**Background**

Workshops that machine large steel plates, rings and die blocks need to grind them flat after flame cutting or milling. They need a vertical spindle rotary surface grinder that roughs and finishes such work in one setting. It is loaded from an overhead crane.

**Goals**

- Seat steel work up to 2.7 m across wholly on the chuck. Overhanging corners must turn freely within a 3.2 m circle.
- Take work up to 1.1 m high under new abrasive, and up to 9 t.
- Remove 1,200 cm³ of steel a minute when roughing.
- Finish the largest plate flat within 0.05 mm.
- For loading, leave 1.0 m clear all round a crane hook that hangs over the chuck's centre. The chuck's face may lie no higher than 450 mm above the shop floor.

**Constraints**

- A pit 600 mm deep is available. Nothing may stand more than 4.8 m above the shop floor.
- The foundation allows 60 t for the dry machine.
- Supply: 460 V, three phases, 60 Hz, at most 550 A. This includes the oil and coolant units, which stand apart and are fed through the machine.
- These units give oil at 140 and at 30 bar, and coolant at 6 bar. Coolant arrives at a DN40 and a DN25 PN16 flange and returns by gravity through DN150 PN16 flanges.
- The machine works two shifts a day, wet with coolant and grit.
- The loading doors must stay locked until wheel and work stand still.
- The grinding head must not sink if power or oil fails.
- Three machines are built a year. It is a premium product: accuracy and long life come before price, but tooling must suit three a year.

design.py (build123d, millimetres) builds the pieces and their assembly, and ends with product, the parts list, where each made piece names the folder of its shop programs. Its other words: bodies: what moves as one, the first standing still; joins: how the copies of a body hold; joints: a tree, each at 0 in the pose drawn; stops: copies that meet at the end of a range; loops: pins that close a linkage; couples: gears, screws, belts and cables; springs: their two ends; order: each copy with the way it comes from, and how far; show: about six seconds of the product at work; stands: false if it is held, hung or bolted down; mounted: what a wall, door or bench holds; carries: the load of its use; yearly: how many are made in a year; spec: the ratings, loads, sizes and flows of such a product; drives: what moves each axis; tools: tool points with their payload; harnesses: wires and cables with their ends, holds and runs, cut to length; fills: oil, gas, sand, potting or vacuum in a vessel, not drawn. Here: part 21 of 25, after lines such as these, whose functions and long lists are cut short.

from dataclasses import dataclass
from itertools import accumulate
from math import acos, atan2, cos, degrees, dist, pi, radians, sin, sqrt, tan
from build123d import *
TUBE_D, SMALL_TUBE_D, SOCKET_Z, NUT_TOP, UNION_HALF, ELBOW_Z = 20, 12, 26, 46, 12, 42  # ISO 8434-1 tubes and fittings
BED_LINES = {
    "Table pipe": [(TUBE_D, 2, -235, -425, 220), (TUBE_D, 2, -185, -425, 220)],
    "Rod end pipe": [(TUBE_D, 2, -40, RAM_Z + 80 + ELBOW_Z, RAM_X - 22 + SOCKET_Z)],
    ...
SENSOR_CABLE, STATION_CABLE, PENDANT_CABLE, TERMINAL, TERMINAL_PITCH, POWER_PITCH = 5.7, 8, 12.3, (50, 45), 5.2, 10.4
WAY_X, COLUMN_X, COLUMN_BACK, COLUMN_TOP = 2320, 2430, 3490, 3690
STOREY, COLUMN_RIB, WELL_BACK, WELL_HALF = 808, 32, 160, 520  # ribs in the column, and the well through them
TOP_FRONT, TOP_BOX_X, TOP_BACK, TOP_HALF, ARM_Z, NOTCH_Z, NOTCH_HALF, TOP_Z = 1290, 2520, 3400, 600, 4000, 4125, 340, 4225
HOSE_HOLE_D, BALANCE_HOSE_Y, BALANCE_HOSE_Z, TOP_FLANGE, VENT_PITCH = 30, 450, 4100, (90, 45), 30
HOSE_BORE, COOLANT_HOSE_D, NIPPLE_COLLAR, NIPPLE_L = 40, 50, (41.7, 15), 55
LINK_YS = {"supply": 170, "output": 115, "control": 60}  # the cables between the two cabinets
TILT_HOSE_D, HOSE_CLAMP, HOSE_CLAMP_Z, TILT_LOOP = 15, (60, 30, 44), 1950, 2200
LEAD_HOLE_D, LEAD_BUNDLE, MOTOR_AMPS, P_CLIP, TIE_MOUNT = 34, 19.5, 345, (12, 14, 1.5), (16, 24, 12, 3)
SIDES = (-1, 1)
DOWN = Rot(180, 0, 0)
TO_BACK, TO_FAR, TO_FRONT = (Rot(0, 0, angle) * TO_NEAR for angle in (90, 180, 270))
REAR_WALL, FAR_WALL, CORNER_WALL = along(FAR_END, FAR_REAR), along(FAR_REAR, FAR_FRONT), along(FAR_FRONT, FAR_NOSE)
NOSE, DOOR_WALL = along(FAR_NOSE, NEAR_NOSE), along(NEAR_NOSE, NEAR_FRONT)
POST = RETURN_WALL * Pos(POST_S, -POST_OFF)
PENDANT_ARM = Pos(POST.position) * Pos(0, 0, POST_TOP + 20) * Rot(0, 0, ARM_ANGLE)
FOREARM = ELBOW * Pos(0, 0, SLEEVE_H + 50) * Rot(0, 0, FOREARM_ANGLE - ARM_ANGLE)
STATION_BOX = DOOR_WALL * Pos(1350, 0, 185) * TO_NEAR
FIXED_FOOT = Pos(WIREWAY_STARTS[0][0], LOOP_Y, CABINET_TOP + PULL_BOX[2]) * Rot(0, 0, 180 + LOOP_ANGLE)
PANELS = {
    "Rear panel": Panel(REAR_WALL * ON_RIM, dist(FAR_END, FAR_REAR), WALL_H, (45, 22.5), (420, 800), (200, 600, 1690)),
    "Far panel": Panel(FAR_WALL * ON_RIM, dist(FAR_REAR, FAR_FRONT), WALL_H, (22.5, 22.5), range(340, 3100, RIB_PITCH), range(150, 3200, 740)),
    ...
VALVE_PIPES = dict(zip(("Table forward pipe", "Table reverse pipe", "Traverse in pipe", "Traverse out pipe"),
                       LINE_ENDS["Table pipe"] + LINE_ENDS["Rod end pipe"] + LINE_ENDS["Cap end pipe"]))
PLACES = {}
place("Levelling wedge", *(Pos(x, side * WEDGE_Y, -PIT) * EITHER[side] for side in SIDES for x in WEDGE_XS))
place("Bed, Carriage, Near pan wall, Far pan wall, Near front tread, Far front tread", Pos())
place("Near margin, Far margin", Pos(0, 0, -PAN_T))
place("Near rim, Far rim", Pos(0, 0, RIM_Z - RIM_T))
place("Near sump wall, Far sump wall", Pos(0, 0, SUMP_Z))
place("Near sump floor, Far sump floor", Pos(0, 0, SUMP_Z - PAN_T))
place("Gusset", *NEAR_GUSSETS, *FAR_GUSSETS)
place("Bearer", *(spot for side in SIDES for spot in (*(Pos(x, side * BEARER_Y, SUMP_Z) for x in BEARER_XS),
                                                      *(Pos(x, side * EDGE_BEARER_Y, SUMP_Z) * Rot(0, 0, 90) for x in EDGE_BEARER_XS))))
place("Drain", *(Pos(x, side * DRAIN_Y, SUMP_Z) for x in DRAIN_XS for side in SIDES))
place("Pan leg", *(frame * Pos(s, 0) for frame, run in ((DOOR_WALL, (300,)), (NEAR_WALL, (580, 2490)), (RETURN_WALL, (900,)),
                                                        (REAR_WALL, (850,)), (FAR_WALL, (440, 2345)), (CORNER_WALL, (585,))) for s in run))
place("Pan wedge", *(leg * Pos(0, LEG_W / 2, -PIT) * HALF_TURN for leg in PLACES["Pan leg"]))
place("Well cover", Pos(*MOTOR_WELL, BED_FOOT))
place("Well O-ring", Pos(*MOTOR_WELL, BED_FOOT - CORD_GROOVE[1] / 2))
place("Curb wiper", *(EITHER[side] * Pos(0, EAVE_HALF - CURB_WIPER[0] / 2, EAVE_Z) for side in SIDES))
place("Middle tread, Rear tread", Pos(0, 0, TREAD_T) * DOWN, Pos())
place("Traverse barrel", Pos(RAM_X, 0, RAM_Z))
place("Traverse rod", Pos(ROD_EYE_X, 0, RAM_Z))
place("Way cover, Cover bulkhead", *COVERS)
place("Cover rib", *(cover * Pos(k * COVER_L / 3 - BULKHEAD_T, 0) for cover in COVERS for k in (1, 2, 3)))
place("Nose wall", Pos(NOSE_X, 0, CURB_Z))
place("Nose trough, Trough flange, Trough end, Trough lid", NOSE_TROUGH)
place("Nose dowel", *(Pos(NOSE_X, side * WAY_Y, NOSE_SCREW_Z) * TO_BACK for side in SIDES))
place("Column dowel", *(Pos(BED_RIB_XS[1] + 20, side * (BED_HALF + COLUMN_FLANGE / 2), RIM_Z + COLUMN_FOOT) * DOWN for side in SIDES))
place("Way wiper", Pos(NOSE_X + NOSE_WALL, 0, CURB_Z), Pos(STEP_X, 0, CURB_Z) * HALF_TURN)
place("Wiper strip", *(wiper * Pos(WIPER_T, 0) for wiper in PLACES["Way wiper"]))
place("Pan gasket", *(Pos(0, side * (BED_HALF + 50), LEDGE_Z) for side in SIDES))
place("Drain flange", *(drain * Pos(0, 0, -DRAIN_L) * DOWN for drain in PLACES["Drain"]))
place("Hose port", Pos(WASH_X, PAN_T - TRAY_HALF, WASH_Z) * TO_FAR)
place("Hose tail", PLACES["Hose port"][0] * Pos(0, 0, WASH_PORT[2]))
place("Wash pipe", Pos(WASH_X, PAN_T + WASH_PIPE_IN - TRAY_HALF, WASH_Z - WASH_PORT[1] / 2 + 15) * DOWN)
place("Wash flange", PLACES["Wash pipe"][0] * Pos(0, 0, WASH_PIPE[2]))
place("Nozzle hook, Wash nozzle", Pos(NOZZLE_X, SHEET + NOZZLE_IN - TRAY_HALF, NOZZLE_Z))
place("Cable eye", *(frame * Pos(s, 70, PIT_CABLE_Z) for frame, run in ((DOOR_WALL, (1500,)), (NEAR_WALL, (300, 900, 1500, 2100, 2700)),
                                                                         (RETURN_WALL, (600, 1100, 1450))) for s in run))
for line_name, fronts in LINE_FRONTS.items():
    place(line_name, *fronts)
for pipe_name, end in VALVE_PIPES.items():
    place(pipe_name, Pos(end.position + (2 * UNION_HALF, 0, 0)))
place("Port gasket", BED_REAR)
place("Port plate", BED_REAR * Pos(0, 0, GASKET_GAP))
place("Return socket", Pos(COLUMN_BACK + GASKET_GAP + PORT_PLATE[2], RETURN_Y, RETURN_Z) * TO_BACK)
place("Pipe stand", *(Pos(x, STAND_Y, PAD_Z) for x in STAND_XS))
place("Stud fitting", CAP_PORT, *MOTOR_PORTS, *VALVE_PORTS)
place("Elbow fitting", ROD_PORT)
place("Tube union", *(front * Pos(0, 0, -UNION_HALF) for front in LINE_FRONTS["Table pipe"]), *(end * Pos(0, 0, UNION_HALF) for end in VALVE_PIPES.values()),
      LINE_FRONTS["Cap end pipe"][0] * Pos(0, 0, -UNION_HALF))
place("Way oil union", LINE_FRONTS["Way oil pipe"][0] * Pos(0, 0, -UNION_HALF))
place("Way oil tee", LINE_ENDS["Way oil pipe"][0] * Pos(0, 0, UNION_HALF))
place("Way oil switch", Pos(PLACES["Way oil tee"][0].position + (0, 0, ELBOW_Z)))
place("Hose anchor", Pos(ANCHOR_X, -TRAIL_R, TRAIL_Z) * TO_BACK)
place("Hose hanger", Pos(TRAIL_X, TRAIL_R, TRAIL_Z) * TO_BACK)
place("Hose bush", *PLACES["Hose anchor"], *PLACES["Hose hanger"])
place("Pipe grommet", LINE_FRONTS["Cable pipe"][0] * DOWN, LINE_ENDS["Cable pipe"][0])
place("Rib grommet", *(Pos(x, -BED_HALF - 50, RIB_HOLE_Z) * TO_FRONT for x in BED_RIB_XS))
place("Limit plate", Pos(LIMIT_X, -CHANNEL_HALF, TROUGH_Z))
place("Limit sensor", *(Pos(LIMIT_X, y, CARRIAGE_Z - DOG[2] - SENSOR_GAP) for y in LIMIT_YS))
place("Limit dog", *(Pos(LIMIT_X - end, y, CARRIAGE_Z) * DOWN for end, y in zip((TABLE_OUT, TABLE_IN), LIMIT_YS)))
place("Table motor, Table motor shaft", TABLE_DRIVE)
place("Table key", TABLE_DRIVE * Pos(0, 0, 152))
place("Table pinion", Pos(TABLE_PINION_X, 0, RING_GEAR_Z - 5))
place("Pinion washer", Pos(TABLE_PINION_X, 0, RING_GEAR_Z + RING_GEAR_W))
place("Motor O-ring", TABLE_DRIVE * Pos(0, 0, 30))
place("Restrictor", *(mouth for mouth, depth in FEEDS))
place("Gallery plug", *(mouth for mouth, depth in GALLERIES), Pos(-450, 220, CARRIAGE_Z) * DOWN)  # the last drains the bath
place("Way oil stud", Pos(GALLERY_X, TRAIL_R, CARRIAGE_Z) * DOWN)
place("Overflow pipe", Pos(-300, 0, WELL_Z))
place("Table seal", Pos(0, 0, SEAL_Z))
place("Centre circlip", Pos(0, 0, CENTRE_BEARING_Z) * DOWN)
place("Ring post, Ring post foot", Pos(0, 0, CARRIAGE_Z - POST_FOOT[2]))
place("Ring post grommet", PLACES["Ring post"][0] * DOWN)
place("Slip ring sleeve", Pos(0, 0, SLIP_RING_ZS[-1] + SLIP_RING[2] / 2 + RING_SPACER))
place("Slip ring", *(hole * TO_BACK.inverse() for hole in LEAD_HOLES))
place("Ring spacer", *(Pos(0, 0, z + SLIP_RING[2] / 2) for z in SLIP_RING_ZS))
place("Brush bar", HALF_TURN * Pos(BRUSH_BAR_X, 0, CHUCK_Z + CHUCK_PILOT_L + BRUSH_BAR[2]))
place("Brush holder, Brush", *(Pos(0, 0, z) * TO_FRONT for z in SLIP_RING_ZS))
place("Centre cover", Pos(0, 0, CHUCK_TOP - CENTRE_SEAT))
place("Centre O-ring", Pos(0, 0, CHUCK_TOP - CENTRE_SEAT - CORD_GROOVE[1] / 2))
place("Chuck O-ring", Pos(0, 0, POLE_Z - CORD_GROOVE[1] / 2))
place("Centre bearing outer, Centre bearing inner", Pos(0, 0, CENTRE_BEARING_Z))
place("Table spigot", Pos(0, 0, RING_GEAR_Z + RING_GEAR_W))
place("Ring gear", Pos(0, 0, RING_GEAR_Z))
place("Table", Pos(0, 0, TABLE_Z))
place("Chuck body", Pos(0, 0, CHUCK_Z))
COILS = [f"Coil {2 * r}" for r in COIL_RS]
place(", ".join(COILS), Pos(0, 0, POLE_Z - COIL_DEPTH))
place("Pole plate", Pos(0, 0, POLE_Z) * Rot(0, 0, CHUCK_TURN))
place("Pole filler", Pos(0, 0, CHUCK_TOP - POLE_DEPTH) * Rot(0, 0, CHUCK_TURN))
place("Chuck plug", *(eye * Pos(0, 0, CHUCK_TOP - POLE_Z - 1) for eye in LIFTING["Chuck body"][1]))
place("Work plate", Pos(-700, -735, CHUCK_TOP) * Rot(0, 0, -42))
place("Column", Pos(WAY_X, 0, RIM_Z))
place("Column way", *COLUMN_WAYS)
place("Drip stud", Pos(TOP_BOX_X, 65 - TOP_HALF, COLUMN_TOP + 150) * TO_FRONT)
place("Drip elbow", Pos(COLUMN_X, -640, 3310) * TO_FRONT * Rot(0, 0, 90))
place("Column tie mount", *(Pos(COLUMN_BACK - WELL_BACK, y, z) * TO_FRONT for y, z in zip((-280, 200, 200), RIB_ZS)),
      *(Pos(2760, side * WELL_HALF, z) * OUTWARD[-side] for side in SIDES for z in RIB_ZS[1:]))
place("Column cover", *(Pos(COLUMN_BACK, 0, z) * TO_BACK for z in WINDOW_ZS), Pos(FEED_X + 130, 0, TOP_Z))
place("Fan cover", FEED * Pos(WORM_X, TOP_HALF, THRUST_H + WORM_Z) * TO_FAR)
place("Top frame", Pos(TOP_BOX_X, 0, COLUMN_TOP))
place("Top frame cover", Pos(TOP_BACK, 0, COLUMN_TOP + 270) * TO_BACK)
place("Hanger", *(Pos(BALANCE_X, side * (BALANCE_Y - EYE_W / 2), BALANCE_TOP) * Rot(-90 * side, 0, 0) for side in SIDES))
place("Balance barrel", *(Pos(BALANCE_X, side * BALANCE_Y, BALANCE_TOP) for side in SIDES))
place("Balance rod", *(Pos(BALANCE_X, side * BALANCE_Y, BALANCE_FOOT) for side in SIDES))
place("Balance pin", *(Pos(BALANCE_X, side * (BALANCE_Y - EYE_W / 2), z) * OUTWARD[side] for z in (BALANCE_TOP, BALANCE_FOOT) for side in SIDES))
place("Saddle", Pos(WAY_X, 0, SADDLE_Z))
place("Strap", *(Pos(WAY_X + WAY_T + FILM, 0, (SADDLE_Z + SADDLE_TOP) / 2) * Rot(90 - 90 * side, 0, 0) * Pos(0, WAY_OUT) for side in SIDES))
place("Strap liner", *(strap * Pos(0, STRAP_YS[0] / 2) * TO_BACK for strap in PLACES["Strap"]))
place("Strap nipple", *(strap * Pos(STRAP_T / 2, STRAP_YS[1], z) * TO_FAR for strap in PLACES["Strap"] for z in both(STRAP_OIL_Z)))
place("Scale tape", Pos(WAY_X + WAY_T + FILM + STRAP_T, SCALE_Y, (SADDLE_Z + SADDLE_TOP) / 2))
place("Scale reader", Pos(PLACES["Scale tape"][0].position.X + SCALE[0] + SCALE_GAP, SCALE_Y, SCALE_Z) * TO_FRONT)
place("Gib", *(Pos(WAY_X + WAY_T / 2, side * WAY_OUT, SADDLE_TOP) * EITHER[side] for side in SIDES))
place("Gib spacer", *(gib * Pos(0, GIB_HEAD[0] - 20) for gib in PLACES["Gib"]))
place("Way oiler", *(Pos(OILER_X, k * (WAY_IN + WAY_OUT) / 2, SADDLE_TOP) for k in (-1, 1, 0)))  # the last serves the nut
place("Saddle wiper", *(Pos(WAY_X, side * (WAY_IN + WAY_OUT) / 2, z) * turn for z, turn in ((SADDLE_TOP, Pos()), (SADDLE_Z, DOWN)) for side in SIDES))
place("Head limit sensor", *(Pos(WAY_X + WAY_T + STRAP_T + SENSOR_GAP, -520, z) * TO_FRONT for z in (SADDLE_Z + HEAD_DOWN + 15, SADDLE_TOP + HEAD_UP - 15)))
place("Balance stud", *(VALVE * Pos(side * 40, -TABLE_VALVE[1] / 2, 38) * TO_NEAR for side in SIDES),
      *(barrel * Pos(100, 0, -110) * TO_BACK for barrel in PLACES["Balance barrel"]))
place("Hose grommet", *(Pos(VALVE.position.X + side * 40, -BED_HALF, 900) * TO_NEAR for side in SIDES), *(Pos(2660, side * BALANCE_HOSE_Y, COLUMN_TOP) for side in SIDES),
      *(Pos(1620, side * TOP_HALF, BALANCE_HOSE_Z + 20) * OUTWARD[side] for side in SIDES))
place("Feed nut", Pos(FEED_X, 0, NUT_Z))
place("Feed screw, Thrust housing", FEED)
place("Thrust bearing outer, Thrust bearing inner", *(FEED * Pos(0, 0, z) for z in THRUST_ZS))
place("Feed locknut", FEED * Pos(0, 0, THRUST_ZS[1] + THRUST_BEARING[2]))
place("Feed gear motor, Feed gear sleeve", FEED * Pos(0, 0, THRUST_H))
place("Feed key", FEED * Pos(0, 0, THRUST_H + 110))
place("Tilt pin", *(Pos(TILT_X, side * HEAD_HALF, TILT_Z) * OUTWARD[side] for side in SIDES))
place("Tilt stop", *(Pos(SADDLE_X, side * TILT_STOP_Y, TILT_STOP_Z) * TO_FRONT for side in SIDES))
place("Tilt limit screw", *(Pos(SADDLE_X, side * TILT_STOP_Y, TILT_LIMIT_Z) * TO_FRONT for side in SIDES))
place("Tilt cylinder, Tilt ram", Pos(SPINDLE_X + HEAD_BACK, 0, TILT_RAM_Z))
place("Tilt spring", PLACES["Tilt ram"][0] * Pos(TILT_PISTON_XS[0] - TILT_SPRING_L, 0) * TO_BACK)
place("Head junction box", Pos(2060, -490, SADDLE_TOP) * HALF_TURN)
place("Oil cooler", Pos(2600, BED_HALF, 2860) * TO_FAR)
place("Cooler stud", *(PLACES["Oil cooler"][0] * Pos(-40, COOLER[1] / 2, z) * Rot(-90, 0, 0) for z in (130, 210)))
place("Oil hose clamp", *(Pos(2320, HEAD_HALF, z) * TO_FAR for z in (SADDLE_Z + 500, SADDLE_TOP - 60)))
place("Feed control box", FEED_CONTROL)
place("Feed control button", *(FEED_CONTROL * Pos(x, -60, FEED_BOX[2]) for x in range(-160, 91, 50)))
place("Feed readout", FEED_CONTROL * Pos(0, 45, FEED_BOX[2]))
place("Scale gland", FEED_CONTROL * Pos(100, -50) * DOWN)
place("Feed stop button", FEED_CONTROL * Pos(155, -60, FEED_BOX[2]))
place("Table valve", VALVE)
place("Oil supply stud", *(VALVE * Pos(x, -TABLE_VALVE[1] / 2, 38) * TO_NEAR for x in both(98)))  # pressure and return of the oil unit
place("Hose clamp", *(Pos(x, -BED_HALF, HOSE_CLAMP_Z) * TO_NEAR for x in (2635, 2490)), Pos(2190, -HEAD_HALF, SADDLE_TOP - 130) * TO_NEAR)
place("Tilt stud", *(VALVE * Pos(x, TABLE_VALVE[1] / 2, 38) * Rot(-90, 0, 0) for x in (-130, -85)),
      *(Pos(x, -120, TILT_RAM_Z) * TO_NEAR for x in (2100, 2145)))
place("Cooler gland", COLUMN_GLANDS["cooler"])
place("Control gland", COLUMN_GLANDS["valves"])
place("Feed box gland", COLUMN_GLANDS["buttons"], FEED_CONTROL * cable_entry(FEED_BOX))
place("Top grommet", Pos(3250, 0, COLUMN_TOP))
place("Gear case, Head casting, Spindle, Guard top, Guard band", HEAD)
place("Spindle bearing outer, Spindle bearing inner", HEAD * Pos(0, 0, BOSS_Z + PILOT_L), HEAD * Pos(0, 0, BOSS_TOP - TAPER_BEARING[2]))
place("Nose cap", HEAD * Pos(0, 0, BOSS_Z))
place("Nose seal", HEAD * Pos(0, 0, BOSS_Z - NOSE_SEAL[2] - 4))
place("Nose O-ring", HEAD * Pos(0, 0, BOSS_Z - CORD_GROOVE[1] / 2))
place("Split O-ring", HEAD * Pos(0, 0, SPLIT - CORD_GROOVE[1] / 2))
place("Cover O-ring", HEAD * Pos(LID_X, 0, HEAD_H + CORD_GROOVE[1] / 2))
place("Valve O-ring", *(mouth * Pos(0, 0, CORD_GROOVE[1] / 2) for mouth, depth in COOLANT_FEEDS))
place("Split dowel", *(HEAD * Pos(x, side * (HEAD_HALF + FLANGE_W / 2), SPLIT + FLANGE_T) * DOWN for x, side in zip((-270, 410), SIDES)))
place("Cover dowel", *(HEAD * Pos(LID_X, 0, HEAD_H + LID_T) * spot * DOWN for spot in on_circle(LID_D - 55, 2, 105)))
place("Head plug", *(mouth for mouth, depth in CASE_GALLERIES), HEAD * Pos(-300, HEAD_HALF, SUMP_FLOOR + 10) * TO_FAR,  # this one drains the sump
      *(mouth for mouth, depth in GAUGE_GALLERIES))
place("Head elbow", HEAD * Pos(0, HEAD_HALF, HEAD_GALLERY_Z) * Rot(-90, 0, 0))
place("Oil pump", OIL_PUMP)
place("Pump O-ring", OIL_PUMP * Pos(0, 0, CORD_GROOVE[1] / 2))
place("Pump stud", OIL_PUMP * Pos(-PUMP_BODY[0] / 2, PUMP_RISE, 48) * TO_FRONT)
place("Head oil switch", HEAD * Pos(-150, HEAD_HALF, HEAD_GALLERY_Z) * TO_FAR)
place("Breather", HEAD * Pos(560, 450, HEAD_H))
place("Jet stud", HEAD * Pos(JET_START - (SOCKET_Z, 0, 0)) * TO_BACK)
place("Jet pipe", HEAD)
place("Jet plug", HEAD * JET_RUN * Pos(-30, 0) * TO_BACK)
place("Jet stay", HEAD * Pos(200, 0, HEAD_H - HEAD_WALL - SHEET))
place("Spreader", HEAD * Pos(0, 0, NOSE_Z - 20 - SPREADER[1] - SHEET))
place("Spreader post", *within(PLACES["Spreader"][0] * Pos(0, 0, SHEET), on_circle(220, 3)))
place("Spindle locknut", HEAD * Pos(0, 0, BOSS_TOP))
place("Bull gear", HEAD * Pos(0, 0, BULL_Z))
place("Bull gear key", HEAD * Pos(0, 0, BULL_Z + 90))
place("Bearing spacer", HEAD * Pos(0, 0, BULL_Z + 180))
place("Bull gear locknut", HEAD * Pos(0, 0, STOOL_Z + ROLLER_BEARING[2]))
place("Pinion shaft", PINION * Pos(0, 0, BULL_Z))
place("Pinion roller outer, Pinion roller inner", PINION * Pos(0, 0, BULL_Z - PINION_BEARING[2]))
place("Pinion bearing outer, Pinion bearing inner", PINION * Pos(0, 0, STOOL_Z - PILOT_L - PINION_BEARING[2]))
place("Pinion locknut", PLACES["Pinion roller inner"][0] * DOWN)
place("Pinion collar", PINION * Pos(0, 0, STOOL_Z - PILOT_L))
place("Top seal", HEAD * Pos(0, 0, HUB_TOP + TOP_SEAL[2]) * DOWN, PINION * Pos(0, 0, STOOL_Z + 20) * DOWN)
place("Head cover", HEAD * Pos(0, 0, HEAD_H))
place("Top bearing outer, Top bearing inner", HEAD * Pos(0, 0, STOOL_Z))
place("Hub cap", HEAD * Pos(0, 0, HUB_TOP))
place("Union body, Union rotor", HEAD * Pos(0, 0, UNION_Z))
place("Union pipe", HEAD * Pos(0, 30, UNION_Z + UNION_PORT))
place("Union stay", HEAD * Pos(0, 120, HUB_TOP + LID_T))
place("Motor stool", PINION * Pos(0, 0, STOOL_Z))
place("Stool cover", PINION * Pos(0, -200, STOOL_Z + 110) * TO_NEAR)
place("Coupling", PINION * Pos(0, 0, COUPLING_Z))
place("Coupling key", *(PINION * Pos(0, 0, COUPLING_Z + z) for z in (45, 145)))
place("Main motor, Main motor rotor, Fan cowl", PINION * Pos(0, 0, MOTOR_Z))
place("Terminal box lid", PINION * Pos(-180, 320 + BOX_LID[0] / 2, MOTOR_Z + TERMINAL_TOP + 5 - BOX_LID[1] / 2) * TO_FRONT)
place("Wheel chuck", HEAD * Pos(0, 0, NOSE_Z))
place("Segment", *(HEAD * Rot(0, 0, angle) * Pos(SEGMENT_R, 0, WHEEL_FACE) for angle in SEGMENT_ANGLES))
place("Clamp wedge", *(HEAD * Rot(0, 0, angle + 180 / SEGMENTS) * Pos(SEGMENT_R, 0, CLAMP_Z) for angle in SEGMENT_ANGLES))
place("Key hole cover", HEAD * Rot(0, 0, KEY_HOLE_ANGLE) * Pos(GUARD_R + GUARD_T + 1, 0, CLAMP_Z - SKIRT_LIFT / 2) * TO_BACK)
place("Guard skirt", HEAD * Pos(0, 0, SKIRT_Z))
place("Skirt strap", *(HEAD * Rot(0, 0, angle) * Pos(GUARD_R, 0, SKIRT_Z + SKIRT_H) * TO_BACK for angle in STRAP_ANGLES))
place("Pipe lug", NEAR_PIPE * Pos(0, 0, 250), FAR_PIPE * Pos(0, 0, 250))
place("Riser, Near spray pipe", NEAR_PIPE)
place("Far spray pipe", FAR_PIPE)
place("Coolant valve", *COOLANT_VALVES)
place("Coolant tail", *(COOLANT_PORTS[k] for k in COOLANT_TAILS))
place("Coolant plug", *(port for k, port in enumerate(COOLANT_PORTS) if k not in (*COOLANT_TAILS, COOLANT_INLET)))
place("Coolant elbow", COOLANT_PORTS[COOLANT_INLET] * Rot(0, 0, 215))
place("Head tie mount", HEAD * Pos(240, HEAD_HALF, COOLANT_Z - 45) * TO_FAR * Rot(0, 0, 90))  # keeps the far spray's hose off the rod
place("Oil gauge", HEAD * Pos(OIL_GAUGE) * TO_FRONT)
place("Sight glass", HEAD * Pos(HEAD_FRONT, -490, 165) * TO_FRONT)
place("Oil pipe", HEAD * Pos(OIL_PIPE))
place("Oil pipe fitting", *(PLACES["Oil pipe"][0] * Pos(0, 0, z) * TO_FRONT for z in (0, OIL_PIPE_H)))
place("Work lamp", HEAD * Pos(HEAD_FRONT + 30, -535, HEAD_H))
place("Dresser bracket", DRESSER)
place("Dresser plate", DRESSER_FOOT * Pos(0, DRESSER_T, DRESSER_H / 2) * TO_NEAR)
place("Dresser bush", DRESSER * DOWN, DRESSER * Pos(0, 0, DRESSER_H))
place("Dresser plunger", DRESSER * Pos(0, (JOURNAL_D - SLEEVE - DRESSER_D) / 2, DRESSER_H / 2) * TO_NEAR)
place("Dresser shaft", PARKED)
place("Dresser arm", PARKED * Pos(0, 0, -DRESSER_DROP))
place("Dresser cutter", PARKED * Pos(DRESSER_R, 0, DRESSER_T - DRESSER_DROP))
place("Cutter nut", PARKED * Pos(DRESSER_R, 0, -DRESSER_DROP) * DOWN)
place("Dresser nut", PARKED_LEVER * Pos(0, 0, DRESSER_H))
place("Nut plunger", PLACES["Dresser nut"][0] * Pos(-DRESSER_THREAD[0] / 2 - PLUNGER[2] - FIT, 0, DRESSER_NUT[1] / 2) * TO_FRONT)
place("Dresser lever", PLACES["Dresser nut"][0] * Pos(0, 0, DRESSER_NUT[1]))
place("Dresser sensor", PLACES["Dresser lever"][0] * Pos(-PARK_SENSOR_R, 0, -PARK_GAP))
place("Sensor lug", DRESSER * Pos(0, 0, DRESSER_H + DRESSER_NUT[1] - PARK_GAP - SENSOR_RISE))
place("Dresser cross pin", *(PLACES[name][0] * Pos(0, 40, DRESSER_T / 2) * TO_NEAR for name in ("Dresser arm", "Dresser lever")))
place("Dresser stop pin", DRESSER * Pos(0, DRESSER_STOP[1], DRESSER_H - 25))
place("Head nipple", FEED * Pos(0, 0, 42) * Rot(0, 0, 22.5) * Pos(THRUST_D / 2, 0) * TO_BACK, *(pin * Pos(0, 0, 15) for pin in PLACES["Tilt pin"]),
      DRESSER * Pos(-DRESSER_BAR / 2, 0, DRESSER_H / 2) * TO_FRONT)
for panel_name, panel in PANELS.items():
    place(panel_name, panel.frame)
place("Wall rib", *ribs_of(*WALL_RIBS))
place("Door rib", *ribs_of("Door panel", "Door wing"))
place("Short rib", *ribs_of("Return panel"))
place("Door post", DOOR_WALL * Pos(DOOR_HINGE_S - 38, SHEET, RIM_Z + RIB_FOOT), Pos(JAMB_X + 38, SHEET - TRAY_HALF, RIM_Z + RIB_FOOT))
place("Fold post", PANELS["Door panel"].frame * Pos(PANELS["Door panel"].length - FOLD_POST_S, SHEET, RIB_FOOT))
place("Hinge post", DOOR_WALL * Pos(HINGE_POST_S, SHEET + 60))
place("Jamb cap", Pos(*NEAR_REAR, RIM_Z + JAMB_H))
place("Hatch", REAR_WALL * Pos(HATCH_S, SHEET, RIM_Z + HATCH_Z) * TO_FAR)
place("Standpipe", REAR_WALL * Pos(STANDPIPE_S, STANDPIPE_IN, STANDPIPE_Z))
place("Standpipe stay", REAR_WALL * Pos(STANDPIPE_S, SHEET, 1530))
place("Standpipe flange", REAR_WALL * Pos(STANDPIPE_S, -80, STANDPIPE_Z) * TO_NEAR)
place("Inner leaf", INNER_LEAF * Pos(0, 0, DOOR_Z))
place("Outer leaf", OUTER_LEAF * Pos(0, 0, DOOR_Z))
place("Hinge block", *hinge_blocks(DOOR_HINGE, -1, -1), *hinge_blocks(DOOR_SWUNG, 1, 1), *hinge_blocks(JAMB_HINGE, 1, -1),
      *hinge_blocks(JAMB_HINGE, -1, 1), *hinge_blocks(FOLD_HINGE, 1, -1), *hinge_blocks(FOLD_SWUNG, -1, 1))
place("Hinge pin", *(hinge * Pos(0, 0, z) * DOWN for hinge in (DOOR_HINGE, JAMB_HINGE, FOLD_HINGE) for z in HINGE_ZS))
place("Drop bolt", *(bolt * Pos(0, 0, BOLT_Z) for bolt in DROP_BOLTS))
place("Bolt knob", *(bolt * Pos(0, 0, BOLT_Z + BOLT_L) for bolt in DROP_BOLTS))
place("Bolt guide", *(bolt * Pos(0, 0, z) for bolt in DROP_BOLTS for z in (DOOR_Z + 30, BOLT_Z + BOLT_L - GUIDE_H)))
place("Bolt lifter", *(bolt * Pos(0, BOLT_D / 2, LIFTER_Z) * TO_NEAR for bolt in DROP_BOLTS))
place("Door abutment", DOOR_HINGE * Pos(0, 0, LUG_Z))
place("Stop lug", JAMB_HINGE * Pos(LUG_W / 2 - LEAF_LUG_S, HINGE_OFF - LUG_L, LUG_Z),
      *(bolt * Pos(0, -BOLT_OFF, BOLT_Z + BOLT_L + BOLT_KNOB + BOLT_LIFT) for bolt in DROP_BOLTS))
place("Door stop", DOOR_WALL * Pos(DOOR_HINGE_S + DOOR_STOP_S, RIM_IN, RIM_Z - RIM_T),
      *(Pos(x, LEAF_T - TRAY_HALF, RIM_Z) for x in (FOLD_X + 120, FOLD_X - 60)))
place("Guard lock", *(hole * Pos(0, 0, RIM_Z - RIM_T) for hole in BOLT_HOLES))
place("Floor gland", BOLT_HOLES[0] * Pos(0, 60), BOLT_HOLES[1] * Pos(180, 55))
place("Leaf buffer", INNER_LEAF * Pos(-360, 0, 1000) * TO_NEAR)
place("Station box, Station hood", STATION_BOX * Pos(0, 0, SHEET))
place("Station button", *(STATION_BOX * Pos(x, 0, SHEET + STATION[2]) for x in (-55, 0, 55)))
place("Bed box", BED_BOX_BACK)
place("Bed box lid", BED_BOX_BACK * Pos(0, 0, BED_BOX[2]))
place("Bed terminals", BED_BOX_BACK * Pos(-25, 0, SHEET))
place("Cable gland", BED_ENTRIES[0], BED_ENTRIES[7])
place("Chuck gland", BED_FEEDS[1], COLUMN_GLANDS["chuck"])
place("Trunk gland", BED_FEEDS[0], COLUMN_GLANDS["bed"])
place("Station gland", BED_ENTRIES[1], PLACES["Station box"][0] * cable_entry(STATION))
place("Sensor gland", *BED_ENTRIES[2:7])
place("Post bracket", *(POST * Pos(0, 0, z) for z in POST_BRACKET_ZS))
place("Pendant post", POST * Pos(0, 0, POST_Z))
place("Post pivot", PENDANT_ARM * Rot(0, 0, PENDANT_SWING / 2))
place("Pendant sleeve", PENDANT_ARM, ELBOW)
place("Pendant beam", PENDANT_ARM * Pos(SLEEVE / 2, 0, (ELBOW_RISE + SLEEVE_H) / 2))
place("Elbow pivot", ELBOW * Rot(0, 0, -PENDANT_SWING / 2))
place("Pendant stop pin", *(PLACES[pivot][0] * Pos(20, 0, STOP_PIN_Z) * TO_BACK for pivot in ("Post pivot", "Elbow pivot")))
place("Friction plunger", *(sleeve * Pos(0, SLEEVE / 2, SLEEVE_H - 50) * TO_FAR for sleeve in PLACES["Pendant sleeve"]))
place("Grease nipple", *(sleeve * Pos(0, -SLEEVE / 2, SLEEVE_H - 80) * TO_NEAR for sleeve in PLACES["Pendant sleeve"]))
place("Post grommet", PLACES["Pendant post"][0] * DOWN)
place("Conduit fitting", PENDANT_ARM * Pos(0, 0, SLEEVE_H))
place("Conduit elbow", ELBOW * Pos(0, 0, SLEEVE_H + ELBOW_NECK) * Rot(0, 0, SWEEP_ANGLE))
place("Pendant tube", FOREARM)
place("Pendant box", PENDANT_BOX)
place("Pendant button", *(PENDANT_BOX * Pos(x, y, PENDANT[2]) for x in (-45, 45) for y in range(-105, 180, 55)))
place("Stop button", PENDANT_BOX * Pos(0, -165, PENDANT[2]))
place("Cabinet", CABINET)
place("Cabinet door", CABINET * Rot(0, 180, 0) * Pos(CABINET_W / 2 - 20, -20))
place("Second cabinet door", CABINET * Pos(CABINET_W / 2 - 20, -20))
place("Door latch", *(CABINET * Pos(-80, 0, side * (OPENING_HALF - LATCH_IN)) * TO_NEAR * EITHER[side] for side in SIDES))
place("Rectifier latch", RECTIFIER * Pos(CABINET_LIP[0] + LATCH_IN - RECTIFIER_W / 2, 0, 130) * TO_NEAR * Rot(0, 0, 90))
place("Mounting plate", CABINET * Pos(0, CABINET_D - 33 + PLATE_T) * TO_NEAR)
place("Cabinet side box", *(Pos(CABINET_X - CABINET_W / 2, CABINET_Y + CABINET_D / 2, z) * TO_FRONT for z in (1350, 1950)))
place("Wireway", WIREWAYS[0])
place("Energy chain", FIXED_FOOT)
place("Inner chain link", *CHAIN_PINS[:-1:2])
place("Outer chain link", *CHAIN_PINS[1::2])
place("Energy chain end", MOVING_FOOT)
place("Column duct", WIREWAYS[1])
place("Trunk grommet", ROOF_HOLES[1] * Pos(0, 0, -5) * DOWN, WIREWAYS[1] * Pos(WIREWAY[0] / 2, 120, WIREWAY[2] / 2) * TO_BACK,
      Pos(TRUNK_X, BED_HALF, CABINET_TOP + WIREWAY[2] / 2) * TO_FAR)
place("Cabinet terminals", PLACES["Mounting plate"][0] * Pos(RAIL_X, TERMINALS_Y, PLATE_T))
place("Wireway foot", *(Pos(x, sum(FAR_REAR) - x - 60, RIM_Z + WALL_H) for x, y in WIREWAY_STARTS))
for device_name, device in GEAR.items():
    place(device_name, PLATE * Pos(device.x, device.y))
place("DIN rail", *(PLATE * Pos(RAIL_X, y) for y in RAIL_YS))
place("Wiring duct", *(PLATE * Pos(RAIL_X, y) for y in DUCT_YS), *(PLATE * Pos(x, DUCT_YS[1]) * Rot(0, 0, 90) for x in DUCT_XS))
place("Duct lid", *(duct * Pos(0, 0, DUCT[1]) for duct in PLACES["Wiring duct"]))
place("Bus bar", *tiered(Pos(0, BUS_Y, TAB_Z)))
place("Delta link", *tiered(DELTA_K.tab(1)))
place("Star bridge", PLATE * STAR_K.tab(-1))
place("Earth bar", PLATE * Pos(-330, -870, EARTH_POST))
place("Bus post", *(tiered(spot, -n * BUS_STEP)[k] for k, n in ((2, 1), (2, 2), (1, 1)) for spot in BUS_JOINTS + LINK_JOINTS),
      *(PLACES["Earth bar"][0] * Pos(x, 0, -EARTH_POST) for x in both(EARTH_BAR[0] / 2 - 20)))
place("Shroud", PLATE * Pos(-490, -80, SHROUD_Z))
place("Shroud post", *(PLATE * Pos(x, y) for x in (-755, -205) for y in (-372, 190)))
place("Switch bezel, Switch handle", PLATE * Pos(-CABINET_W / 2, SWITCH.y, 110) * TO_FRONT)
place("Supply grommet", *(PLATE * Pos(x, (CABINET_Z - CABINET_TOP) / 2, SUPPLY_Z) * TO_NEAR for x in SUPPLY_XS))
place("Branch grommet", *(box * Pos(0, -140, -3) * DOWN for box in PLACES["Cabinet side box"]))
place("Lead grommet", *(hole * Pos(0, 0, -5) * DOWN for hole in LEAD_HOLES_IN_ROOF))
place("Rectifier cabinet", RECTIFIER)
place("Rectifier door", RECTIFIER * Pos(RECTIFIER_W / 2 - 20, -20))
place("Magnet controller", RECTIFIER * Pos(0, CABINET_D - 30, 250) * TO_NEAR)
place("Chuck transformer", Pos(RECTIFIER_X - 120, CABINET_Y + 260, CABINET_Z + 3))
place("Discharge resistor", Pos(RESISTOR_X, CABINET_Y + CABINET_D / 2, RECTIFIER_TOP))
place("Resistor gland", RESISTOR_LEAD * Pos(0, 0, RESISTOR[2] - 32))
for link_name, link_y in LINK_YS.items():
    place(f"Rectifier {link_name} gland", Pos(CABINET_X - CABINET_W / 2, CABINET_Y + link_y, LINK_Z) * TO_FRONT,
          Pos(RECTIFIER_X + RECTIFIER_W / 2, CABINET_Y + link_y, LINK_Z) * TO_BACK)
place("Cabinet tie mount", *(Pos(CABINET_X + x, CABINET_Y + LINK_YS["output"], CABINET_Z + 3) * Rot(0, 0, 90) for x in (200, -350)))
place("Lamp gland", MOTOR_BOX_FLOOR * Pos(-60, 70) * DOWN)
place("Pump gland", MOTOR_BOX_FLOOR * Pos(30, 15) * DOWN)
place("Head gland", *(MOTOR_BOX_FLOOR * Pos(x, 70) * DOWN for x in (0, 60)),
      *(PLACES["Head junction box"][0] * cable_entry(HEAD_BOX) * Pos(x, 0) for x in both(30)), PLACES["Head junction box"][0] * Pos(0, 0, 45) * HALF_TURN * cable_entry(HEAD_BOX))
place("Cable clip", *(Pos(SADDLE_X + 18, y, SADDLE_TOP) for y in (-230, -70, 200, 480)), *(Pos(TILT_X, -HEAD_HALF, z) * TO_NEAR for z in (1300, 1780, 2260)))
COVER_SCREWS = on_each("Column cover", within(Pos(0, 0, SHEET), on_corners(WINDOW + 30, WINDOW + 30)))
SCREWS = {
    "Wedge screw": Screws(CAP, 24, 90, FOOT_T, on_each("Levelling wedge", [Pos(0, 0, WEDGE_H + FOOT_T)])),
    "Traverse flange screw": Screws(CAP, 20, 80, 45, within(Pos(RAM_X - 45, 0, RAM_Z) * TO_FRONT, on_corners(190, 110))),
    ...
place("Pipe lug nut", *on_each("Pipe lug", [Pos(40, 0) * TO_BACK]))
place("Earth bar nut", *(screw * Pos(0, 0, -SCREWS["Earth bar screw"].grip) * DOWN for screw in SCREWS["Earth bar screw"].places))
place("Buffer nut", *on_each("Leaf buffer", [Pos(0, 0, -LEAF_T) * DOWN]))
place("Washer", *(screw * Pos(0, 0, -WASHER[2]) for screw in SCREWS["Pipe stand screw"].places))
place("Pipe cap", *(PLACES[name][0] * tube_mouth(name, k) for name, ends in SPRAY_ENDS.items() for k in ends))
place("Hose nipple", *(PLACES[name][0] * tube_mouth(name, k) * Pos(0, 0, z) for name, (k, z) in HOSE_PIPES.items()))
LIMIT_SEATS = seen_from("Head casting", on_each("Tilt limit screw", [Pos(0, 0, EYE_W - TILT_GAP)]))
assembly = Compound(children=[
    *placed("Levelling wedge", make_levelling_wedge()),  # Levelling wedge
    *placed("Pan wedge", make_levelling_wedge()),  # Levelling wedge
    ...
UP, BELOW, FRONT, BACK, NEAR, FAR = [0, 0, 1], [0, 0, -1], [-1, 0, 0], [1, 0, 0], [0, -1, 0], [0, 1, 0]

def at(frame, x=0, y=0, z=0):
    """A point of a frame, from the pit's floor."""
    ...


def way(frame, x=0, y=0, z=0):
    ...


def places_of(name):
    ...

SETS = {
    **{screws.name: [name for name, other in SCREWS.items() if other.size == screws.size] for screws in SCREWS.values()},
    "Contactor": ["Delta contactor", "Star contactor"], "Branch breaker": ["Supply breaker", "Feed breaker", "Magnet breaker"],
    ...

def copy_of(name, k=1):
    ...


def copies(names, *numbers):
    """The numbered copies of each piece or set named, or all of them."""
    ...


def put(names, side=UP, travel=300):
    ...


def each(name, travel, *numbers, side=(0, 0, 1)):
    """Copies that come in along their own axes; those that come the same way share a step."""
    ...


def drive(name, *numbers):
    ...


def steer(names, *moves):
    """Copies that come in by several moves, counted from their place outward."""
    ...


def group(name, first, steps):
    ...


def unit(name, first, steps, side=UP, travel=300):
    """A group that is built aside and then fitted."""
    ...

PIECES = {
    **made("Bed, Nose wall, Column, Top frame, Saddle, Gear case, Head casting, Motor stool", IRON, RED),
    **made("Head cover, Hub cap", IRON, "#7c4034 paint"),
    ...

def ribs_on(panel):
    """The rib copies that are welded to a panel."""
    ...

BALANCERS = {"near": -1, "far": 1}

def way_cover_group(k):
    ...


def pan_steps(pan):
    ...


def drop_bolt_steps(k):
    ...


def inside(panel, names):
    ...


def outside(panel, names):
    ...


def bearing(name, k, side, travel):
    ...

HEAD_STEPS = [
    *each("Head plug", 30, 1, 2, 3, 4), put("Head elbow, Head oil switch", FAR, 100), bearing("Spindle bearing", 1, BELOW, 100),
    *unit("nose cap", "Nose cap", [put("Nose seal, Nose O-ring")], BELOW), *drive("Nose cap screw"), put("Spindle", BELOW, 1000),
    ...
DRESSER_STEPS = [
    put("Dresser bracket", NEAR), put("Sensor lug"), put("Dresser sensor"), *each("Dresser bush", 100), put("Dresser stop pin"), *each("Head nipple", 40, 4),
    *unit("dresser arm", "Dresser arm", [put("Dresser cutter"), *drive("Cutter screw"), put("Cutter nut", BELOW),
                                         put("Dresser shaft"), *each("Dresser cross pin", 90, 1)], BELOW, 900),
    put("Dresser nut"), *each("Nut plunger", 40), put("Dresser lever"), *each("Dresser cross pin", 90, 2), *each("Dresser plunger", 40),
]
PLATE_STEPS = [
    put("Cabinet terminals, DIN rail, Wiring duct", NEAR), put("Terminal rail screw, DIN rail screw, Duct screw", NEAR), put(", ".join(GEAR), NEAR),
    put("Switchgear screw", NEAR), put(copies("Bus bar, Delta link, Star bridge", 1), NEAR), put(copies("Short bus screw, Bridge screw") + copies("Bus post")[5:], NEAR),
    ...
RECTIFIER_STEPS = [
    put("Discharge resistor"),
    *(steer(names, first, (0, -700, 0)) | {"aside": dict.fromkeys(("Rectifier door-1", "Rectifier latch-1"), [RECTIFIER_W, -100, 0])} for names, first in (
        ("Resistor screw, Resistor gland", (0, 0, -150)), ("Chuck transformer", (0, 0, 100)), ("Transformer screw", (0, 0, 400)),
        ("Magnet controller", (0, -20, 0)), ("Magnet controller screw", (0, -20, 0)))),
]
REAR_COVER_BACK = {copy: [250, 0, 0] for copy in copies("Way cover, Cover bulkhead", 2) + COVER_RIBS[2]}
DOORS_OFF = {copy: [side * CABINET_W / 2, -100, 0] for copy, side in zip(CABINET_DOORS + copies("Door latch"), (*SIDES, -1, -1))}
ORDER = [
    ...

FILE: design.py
    *unit("bed lines", "Port plate", [put(", ".join(BED_LINES), FRONT), put("Return socket", BACK)], BACK, 3500), *drive("Port plate screw"),
    put(copies("Tube union", 1, 2, 7) + ["Way oil union-1"], FRONT, 60), put(copies("Tube union", 3, 4, 5, 6) + ["Way oil tee-1"], BACK), put("Way oil switch", UP, 30),
    put("Hose anchor", UP, 600), *drive("Hose anchor screw"), put(["Hose bush-1"], BACK, 50), *each("Pipe grommet", 30), put("Rib grommet", FRONT, 30),
    put("Limit plate"), *drive("Limit plate screw"), put("Limit sensor"),
    *unit("bed box", "Bed box, Bed terminals", [
        put(copies("Sensor gland") + ["Station gland-1"], BELOW), *each("Cable gland", 40), *each("Chuck gland", 40, 1), *each("Trunk gland", 40, 1)], BACK), *drive("Bed box screw"),
    put("Pan gasket"), *pan_steps("Near"), *pan_steps("Far"), *drive("Pan screw", *range(2, 12), *range(14, 24)),
    steer(copies("Pan screw", 1, 13), (0, 0, 40), (-600, 0, 0)), *(steer(copies("Pan screw", k), (0, 0, 40), (0, side * 2000, 0)) for k, side in zip((12, 24), SIDES)),
    *drive("Sump wall screw"), put("Hose tail", FAR), put("Floor gland", UP, 40),
    way_cover_group(2), steer(["@way cover 2"], (-1150, 0, 0), (0, 0, 600)),
    put(["Way wiper-2"]), put(["Wiper strip-2"]), *drive("Wiper screw", *range(9, 17)),
    group("carriage", "Carriage", [
        *each("Restrictor", 40), *each("Gallery plug", 30), put("Overflow pipe, Table seal"),
        put("Way oil stud, Limit dog, Hose hanger, Curb wiper", BELOW), *drive("Curb wiper screw"), *drive("Limit dog screw"), *drive("Hose hanger screw"), put(["Hose bush-2"], BACK, 50),
        *unit("slip ring post", "Ring post foot", [
            put("Ring post"), put("Ring post grommet", BELOW),
            *unit("slip rings", "Slip ring sleeve", [put([f"{name}-{k}"]) for k in (1, 2, 3) for name in ("Slip ring", "Ring spacer")])], BELOW, 600),
        *drive("Ring post screw"),
        *unit("table motor", "Table motor, Table motor shaft", [put("Motor O-ring"), put(copies("Stud fitting", 2, 3), FRONT)], BELOW), *drive("Table motor screw"),
        put("Table key", BACK, 30), put("Table pinion"), put("Pinion washer"), *drive("Pinion screw")]),
    put(["@carriage"], UP, 1000) | {"aside": REAR_COVER_BACK}, put("Rod end screw", UP, 600) | {"aside": REAR_COVER_BACK},
    way_cover_group(1), put(["@way cover 1"], FRONT, 2000),
    *(steer(copies("Way cover screw", k, k + 1), (-side * 58, 0, 0), (0, 0, 600)) for k, side in zip((1, 3), SIDES)),
    put("Near front tread, Far front tread, Middle tread, Rear tread", UP, 500),
    *unit("table", "Chuck body", [
        put(", ".join(COILS)), *drive("Chuck earth screw"), put("Chuck O-ring"), put("Pole plate"), {"put": ["Pole filler-1"], "in_place": "poured"},
        *drive("Pole plate screw"), *drive("Chuck rim screw"), put("Table", BELOW), *drive("Chuck screw"), put("Table spigot", BELOW), *drive("Spigot screw"),
        put("Ring gear", BELOW), *drive("Ring gear screw"), bearing("Centre bearing", 1, BELOW, 400), put("Centre circlip", BELOW)], UP, 800),
    *unit("brushes", "Brush bar", [put(copies("Brush holder, Brush", k), BACK, 100) for k in (1, 2, 3)]), *drive("Brush bar screw"),
    put("Centre O-ring"), put("Centre cover"), *drive("Centre cover screw"),
    put("Chuck plug", UP, 40), put("Nose wall", FRONT, 400), put("Nose dowel", FRONT, 400),
    *(steer(names, (60, 0, 0), (0, 0, 600)) for names in (["Way wiper-1"], ["Wiper strip-1"], copies("Wiper screw", *range(1, 9)))),
    *unit("nose trough", "Nose trough", [put("Trough flange", BACK), put("Trough end", FRONT)], FRONT, 400),
    steer("Nose wall screw", (-100, 0, 0), (0, 0, -200), (0, -2500, 0)), put("Trough lid"),
    *unit("column", "Column", [put("Column way", FRONT), steer("Way screw", (250, 0, 0), (0, 0, -COLUMN_TOP)),
                               *each("Column tie mount", 30), *drive("Column tie screw"), *drive("Column earth screw")]),
    *drive("Column screw"), put("Column dowel, Top grommet"), *each("Hose grommet", 40, 1, 2, 3, 4), put("Head limit sensor, Scale reader", FRONT, 200),
    *unit("saddle", "Saddle", [put("Feed nut", BELOW), *drive("Feed nut screw"), put("Tilt stop", FRONT, 50)], FRONT, 600),
    *(step for k, side, tape in ((1, NEAR, [put("Scale tape", BACK, 20)]), (2, FAR, []))
      for step in unit(f"strap {k}", [f"Strap-{k}"], [put([f"Strap liner-{k}"], FRONT, 20), *each("Strap nipple", 30, 2 * k - 1, 2 * k), *tape], side, 400)),
    *drive("Strap screw"), put("Gib spacer"), put("Gib", UP, 2900), *drive("Gib screw"),
    put("Saddle wiper", FRONT, 500), *drive("Saddle wiper screw"), put("Way oiler"), put("Oil hose clamp", FAR, 100), *drive("Oil hose clamp screw"),
    *unit("feed screw", "Thrust housing", [
        bearing("Thrust bearing", 1, BELOW, 100), bearing("Thrust bearing", 2, UP, 100), put("Feed screw", BELOW, 400), put("Feed locknut"),
        put("Feed key", BACK, 30), *each("Head nipple", 40, 1)], UP, 2200), *drive("Thrust housing screw"),
    put("Feed gear motor, Feed gear sleeve"),
    *(steer(copies("Feed gear screw", *numbers), (0, 0, 52), (-300, side * 300, 0), (0, 0, 400)) for side, numbers in ((1, (1, 2)), (-1, (3, 4)))),
    *unit("tilt cylinder", "Tilt cylinder, Tilt ram, Tilt spring", each("Tilt stud", 40, 3, 4)), *drive("Tilt cylinder screw"), put("Head junction box"), *drive("Junction box screw"),
    *each("Head gland", 40, 3, 4, 5), *each("Cable clip", 40), *drive("Cable clip screw"),
    *unit("head", "Gear case", HEAD_STEPS, FRONT, 230), *each("Tilt pin", 330), *drive("Tilt pin screw"), *each("Head nipple", 40, 2, 3), *drive("Tilt ram screw"),
    *each("Tilt limit screw", 130), group("dresser", "Dresser plate", DRESSER_STEPS), steer(["@dresser"], (0, -700, 0), (0, 0, 3500)), *drive("Dresser screw"),
    *unit("main motor", "Main motor, Main motor rotor, Fan cowl", [put(["Coupling key-2"], BACK, 30), *each("Lamp gland", 40), *each("Pump gland", 40),
                                                                   *each("Head gland", 40, 1, 2)], UP, 900),
    *(steer(copies("Motor screw", *numbers), (0, 0, -57), (0, side * 270, 0), (0, 0, 250), (-1500, 0, 0)) for side, numbers in ((-1, (1, 2, 3, 4)), (1, (5, 6, 7, 8)))),
    put("Stool cover", NEAR, 200), *drive("Stool cover screw"),
    put("Top frame", UP, 600), *drive("Top frame screw"), put("Hanger", FRONT, 100), *drive("Hanger screw"),
    put(copies("Balance barrel, Balance rod", 1), NEAR, 500), put(copies("Balance barrel, Balance rod", 2), FAR, 500), *each("Balance pin", 170),
    *each("Hose grommet", 40, 5, 6),
    *unit("oil cooler", "Oil cooler", [put("Cooler stud")], FAR),
    *unit("feed box", "Feed control box, Feed readout, Feed control button, Feed stop button", each("Scale gland", 40), NEAR),
    put("Table valve", NEAR), *drive("Column fitting screw"),
    put(copies("Stud fitting", 4, 5, 6, 7), BACK), put(", ".join(VALVE_PIPES), BACK, 800),
    *each("Oil supply stud", 40), *each("Drip stud", 30), *each("Drip elbow", 30),
    *each("Tilt stud", 40, 1, 2), *each("Balance stud", 40), put("Hose clamp", NEAR, 60), *drive("Hose clamp screw"),
    *each("Cooler gland", 40), *each("Control gland", 40), *each("Feed box gland", 40), *each("Chuck gland", 40, 2), *each("Trunk gland", 40, 2),
    *unit("rear wall", "Rear panel", [inside("Rear panel", ribs_on("Rear panel") + ["Hatch-1", "Standpipe stay-1"]), *drive("Hatch screw")], way(REAR_WALL, y=-1)),
    *(step for panel in ("Far panel", "Corner panel") for step in unit(panel.lower(), panel, [inside(panel, ribs_on(panel))], way(PANELS[panel].frame, y=-1))),
    *unit("nose wall", "Hinge panel", [
        inside("Hinge panel", ["Door post-1"]), outside("Hinge panel", ["Door abutment-1", *copies("Hinge block", 1, 2, 3)]), outside("Nose panel", "Nose panel"),
        inside("Nose panel", ribs_on("Nose panel"))], FRONT),
    *unit("jamb", "Jamb panel", [
        inside("Jamb panel", ["Door post-2", "Nozzle hook-1"]), outside("Jamb panel", ["Stop lug-1", *copies("Hinge block", 7, 8, 9)]), outside("Return panel", "Return panel"),
        inside("Return panel", "Short rib"), put("Jamb cap")]),
    outside("Apron panel", "Apron panel"), *drive("Wall screw"), steer("Standpipe", way(REAR_WALL, y=300), (0, 0, 2500)),
    *each("Standpipe flange", 100), *each("Hose nipple", 20, 1), put("Door stop"), put("Wash nozzle", UP, 100),
    *each("Guard lock", 150, side=(0, 1, 0)),

    *(steer(copies("Guard lock screw", 2 * k - 1, 2 * k), (0, 0, -70), way(lock, y=150), (0, 0, 2500)) for k, lock in enumerate(PLACES["Guard lock"], 1)),
    *unit("door", "Door panel", [
        inside("Door panel", "Fold post"), outside("Door wing", "Door wing"),
        inside("Door panel", ribs_on("Door panel") + copies("Bolt guide", 1, 2)), inside("Door wing", ribs_on("Door wing")),
        outside("Door panel", copies("Hinge block", 4, 5, 6)), *drop_bolt_steps(1), inside("Door panel", ["Stop lug-2"])], way(DOOR_WALL, y=-1)),
    group("inner leaf", "Inner leaf", [outside("Inner leaf", copies("Hinge block", *range(10, 16))), outside("Inner leaf", "Leaf buffer"), *each("Buffer nut", 20)]),
    steer(["@inner leaf"], (-60, 0, 0), (0, -400, 0)),
    *unit("outer leaf", "Outer leaf", [
        inside("Outer leaf", copies("Bolt guide", 3, 4)), outside("Outer leaf", copies("Hinge block", 16, 17, 18)), *drop_bolt_steps(2),
        inside("Outer leaf", ["Stop lug-3"])], NEAR),
    *(steer(copies("Hinge pin", k, k + 1, k + 2), (0, 0, 200), aside) for k, aside in ((1, way(DOOR_WALL, 600, -200)), (4, (0, -400, 0)), (7, (-400, 0, 0)))),
    *each("Station hood", 100), put("Station box, Station button", way(STATION_BOX, z=1)), *drive("Station screw"),
    *unit("post", "Pendant post", [put(["Post bracket-1"], BELOW), put(["Post bracket-2"], UP, 500), put("Post pivot")], way(POST, y=-1)),
    steer("Post screw, Upper post screw", way(POST, y=400), (0, 0, 2500)),
    *unit("pendant arm", "Pendant beam", [put(["Pendant sleeve-1"], way(PENDANT_ARM, -1)), put(["Pendant sleeve-2"], way(PENDANT_ARM, 1))]),
    *unit("pendant", "Elbow pivot", [put("Pendant tube", way(FOREARM, 1)), put("Pendant box, Pendant button, Stop button", BELOW)]), *each("Pendant stop pin", 70),
    *each("Friction plunger", 40), *each("Grease nipple", 40), *each("Post grommet", 40), *each("Conduit fitting", 40), *each("Conduit elbow", 40),
    put(["Station gland-2"], BELOW, 40),
    put(["Cabinet-1", *DOORS_OFF], FAR),
    *(steer(names, (0, 0, 150), (0, -600, 0), (0, 0, 2500)) | {"aside": DOORS_OFF} for names in ("Cabinet tie mount", "Cabinet tie screw")),
    group("gear plate", "Mounting plate", PLATE_STEPS),
    *(steer(names, (0, -600, 0), (0, 0, 2500)) | {"aside": DOORS_OFF} for names in (["@gear plate"], "Mounting plate screw")),
    put("Cabinet side box", FRONT), *drive("Side box screw"),
    put("Wireway foot"), put("Wireway, Column duct"), steer("Wireway screw", (0, 0, -200), (0, -400, 0), (0, 0, -2500)) | {"aside": DOORS_OFF},
    steer("Wireway foot screw", (0, 0, -100), way(REAR_WALL, y=260), (0, 0, 2500)),
    steer("Energy chain, Inner chain link, Outer chain link, Energy chain end", (0, 0, 80), way(FIXED_FOOT, -1500), (0, 0, 2500)),
    *(steer(copies("Energy chain screw", k), (0, 0, 25), way(screw, (-1) ** k * 60), way(FIXED_FOOT, y=200), way(FIXED_FOOT, -1500), (0, 0, 2500))
      for k, screw in enumerate(SCREWS["Energy chain screw"].places, 1)),
    *each("Trunk grommet", 40), *each("Lead grommet", 40), *each("Supply grommet", 40), *each("Branch grommet", 40),
    put("Switch bezel, Switch handle", FRONT, 400),
    *unit("rectifier", "Rectifier cabinet, Rectifier door, Rectifier latch", RECTIFIER_STEPS, FAR, 600),
    *(step for name in LINK_YS for step in each(f"Rectifier {name} gland", 40)),
    *(steer(names, (-out, 0, 0), (0, 0, -100), (-900, 0, 0)) for names, out in (("Terminal box lid", 5), ("Terminal lid screw", 21))),
    *(steer(names, (0, -30, 0), (100, 0, 0), (0, -570, 0), (0, 0, -1500), (-3100, 0, 0)) | {"aside": DOORS_OFF} for names in ("Shroud", "Shroud screw")),
    put("Bed box lid, Top frame cover", BACK, 40), *each("Column cover", 40), *each("Fan cover", 40),
    *(step for name in ("Bed lid", "Column cover", "Top cover", "Roof cover", "Fan cover") for step in drive(f"{name} screw")),
    put("Work plate"),
]


# ---------------------------------------------------------------- Harnesses

def end(copy, by, frame, **more):
    """A harness's end: it leaves along the frame's z, and its pins lie along x."""
    return {"on": copy, "by": by, "at": at(frame), "out": way(frame, z=1), "row": way(frame, x=1), **more}


def frame_of(copy):
    name, _, k = copy.rpartition("-")
    return [frame for one in SETS.get(name, [name]) for frame in places_of(one)][int(k) - 1]


def hose_end(copy, fitting, z=NUT_TOP, **more):
    """The hose's ferrule bears on the fitting's nut, and its nipple enters the middle."""
    mouth = frame_of(fitting) * Pos(0, 0, z) * (DOWN if z < 0 else Pos())
    return end(copy, "fitting", mouth * Pos(0, 9), drawn=fitting, pins={"1": at(mouth)}, **more)


def elbow_end(copy, elbow):
    mouth = frame_of(elbow) * Pos(NUT_TOP, 0, ELBOW_Z) * TO_BACK
    return end(copy, "fitting", mouth * Pos(0, 9), drawn=elbow, pins={"1": at(mouth)})


def plug_end(copy, by, frame, **more):
    return end(copy, by, frame, keyed="tagged, and cut to reach only its own socket", fitted_in_place=True, **more)


def sensor_end(copy, length, **more):
    return plug_end(copy, "M12 4", frame_of(copy) * DOWN * Pos(0, 0, length + 12), **more)


def terminal_end(name, x, side, power=False, **more):
    """Ferrules in the lower (-1) or upper (1) side of a row of terminals."""
    return end(f"{name}-1", "ferrule", PLACES[name][0] * Pos(x, side * TERMINAL[0] / 2, 25) * Rot(-90 * side, 0, 0),
               pitch=POWER_PITCH if power else TERMINAL_PITCH, **more)


def gripped(copy, z=8):
    """A hold in a gland, grommet or bush."""
    return {"by": copy, "at": at(frame_of(copy), z=z), "along": way(frame_of(copy), z=1)}


def clamped(copy, size=HOSE_CLAMP):
    return {"by": copy, "at": at(frame_of(copy), z=size[2] / 2), "along": way(frame_of(copy), y=1)}


def tied(copy, d):
    return {"tie": copy, "at": at(frame_of(copy), z=-d / 2), "along": way(frame_of(copy), x=1)}


def on_mount(name, k, d):
    """A tie round a bundle of that diameter and the bridge of a mount."""
    mount = PLACES[name][k - 1]
    return {"tie": copy_of(name, k), "at": at(mount, z=TIE_MOUNT[2] + d / 2), "along": way(mount, y=1)}


def breakout(x, y, z, direction):
    return {"at": at(Pos(x, y, z)), "along": direction}


def covered(cover, *via):
    return {"via": list(via), "cover": cover}


def cable(kind, start, finish, cores, pins=None, **more):
    """Cores are (net, colour, amps); pins are those of the first end, if they don't count up."""
    return {"kind": kind, "from": start, "to": finish, **more,
            "cores": [[net, str(pin), str(k), colour, amps] for k, (pin, (net, colour, amps)) in enumerate(zip(pins or range(1, 99), cores), 1)]}


def oil_hose(bore_size, d, start, finish):
    return {"kind": f"black hydraulic hose DN{bore_size}", "d": d, "from": start, "to": finish}


def coolant_hose(name, k, tail, length, *via, branch=Pos(), **holds):
    """From a pipe's nipple to a valve's tail."""
    mouths = {"pipe": (f"Hose nipple-{k}", Pos(0, 0, NIPPLE_L)), "valve": (tail, branch * Pos(0, 0, 45))}
    return {"name": name, "after": "Hose nipple-1",
            "ends": {key: end(copy, "fitting", frame_of(copy) * tip * Pos(0, 19), pins={"1": at(frame_of(copy) * tip)}) for key, (copy, tip) in mouths.items()},
            "holds": holds, "runs": [["pipe", length, *via, "valve"]],
            "cables": [{"kind": "black rubber coolant hose", "d": COOLANT_HOSE_D, "from": "pipe", "to": "valve"}]}


def balance_hose(name, k, length, *via):
    side = BALANCERS[name]
    return {"name": f"{name.title()} balance hose", "after": copy_of("Balance stud", 4),
            "ends": {"valve": hose_end("Table valve-1", copy_of("Balance stud", k)), "cylinder": hose_end(f"Balance barrel-{k}", copy_of("Balance stud", k + 2))},
            "holds": {**dict(zip(("wall", "top", "arm"), (gripped(copy, -7) for copy in copies("Hose grommet", k, k + 2, k + 4)))),
                      **{f"rib {n}": on_mount("Column tie mount", 2 * k + n, TILT_HOSE_D) for n in (2, 3)}},
            "runs": [["valve", 245, "wall", length, *via, "rib 2", STOREY + 7, "rib 3", 885, "top", 1495, at(Pos(TOP_BOX_X, side * BALANCE_HOSE_Y, BALANCE_HOSE_Z)),
                      at(Pos(1800, side * BALANCE_HOSE_Y, BALANCE_HOSE_Z)), "arm", 320, "cylinder"]],
            "cables": [oil_hose(6, TILT_HOSE_D, "valve", "cylinder")]}
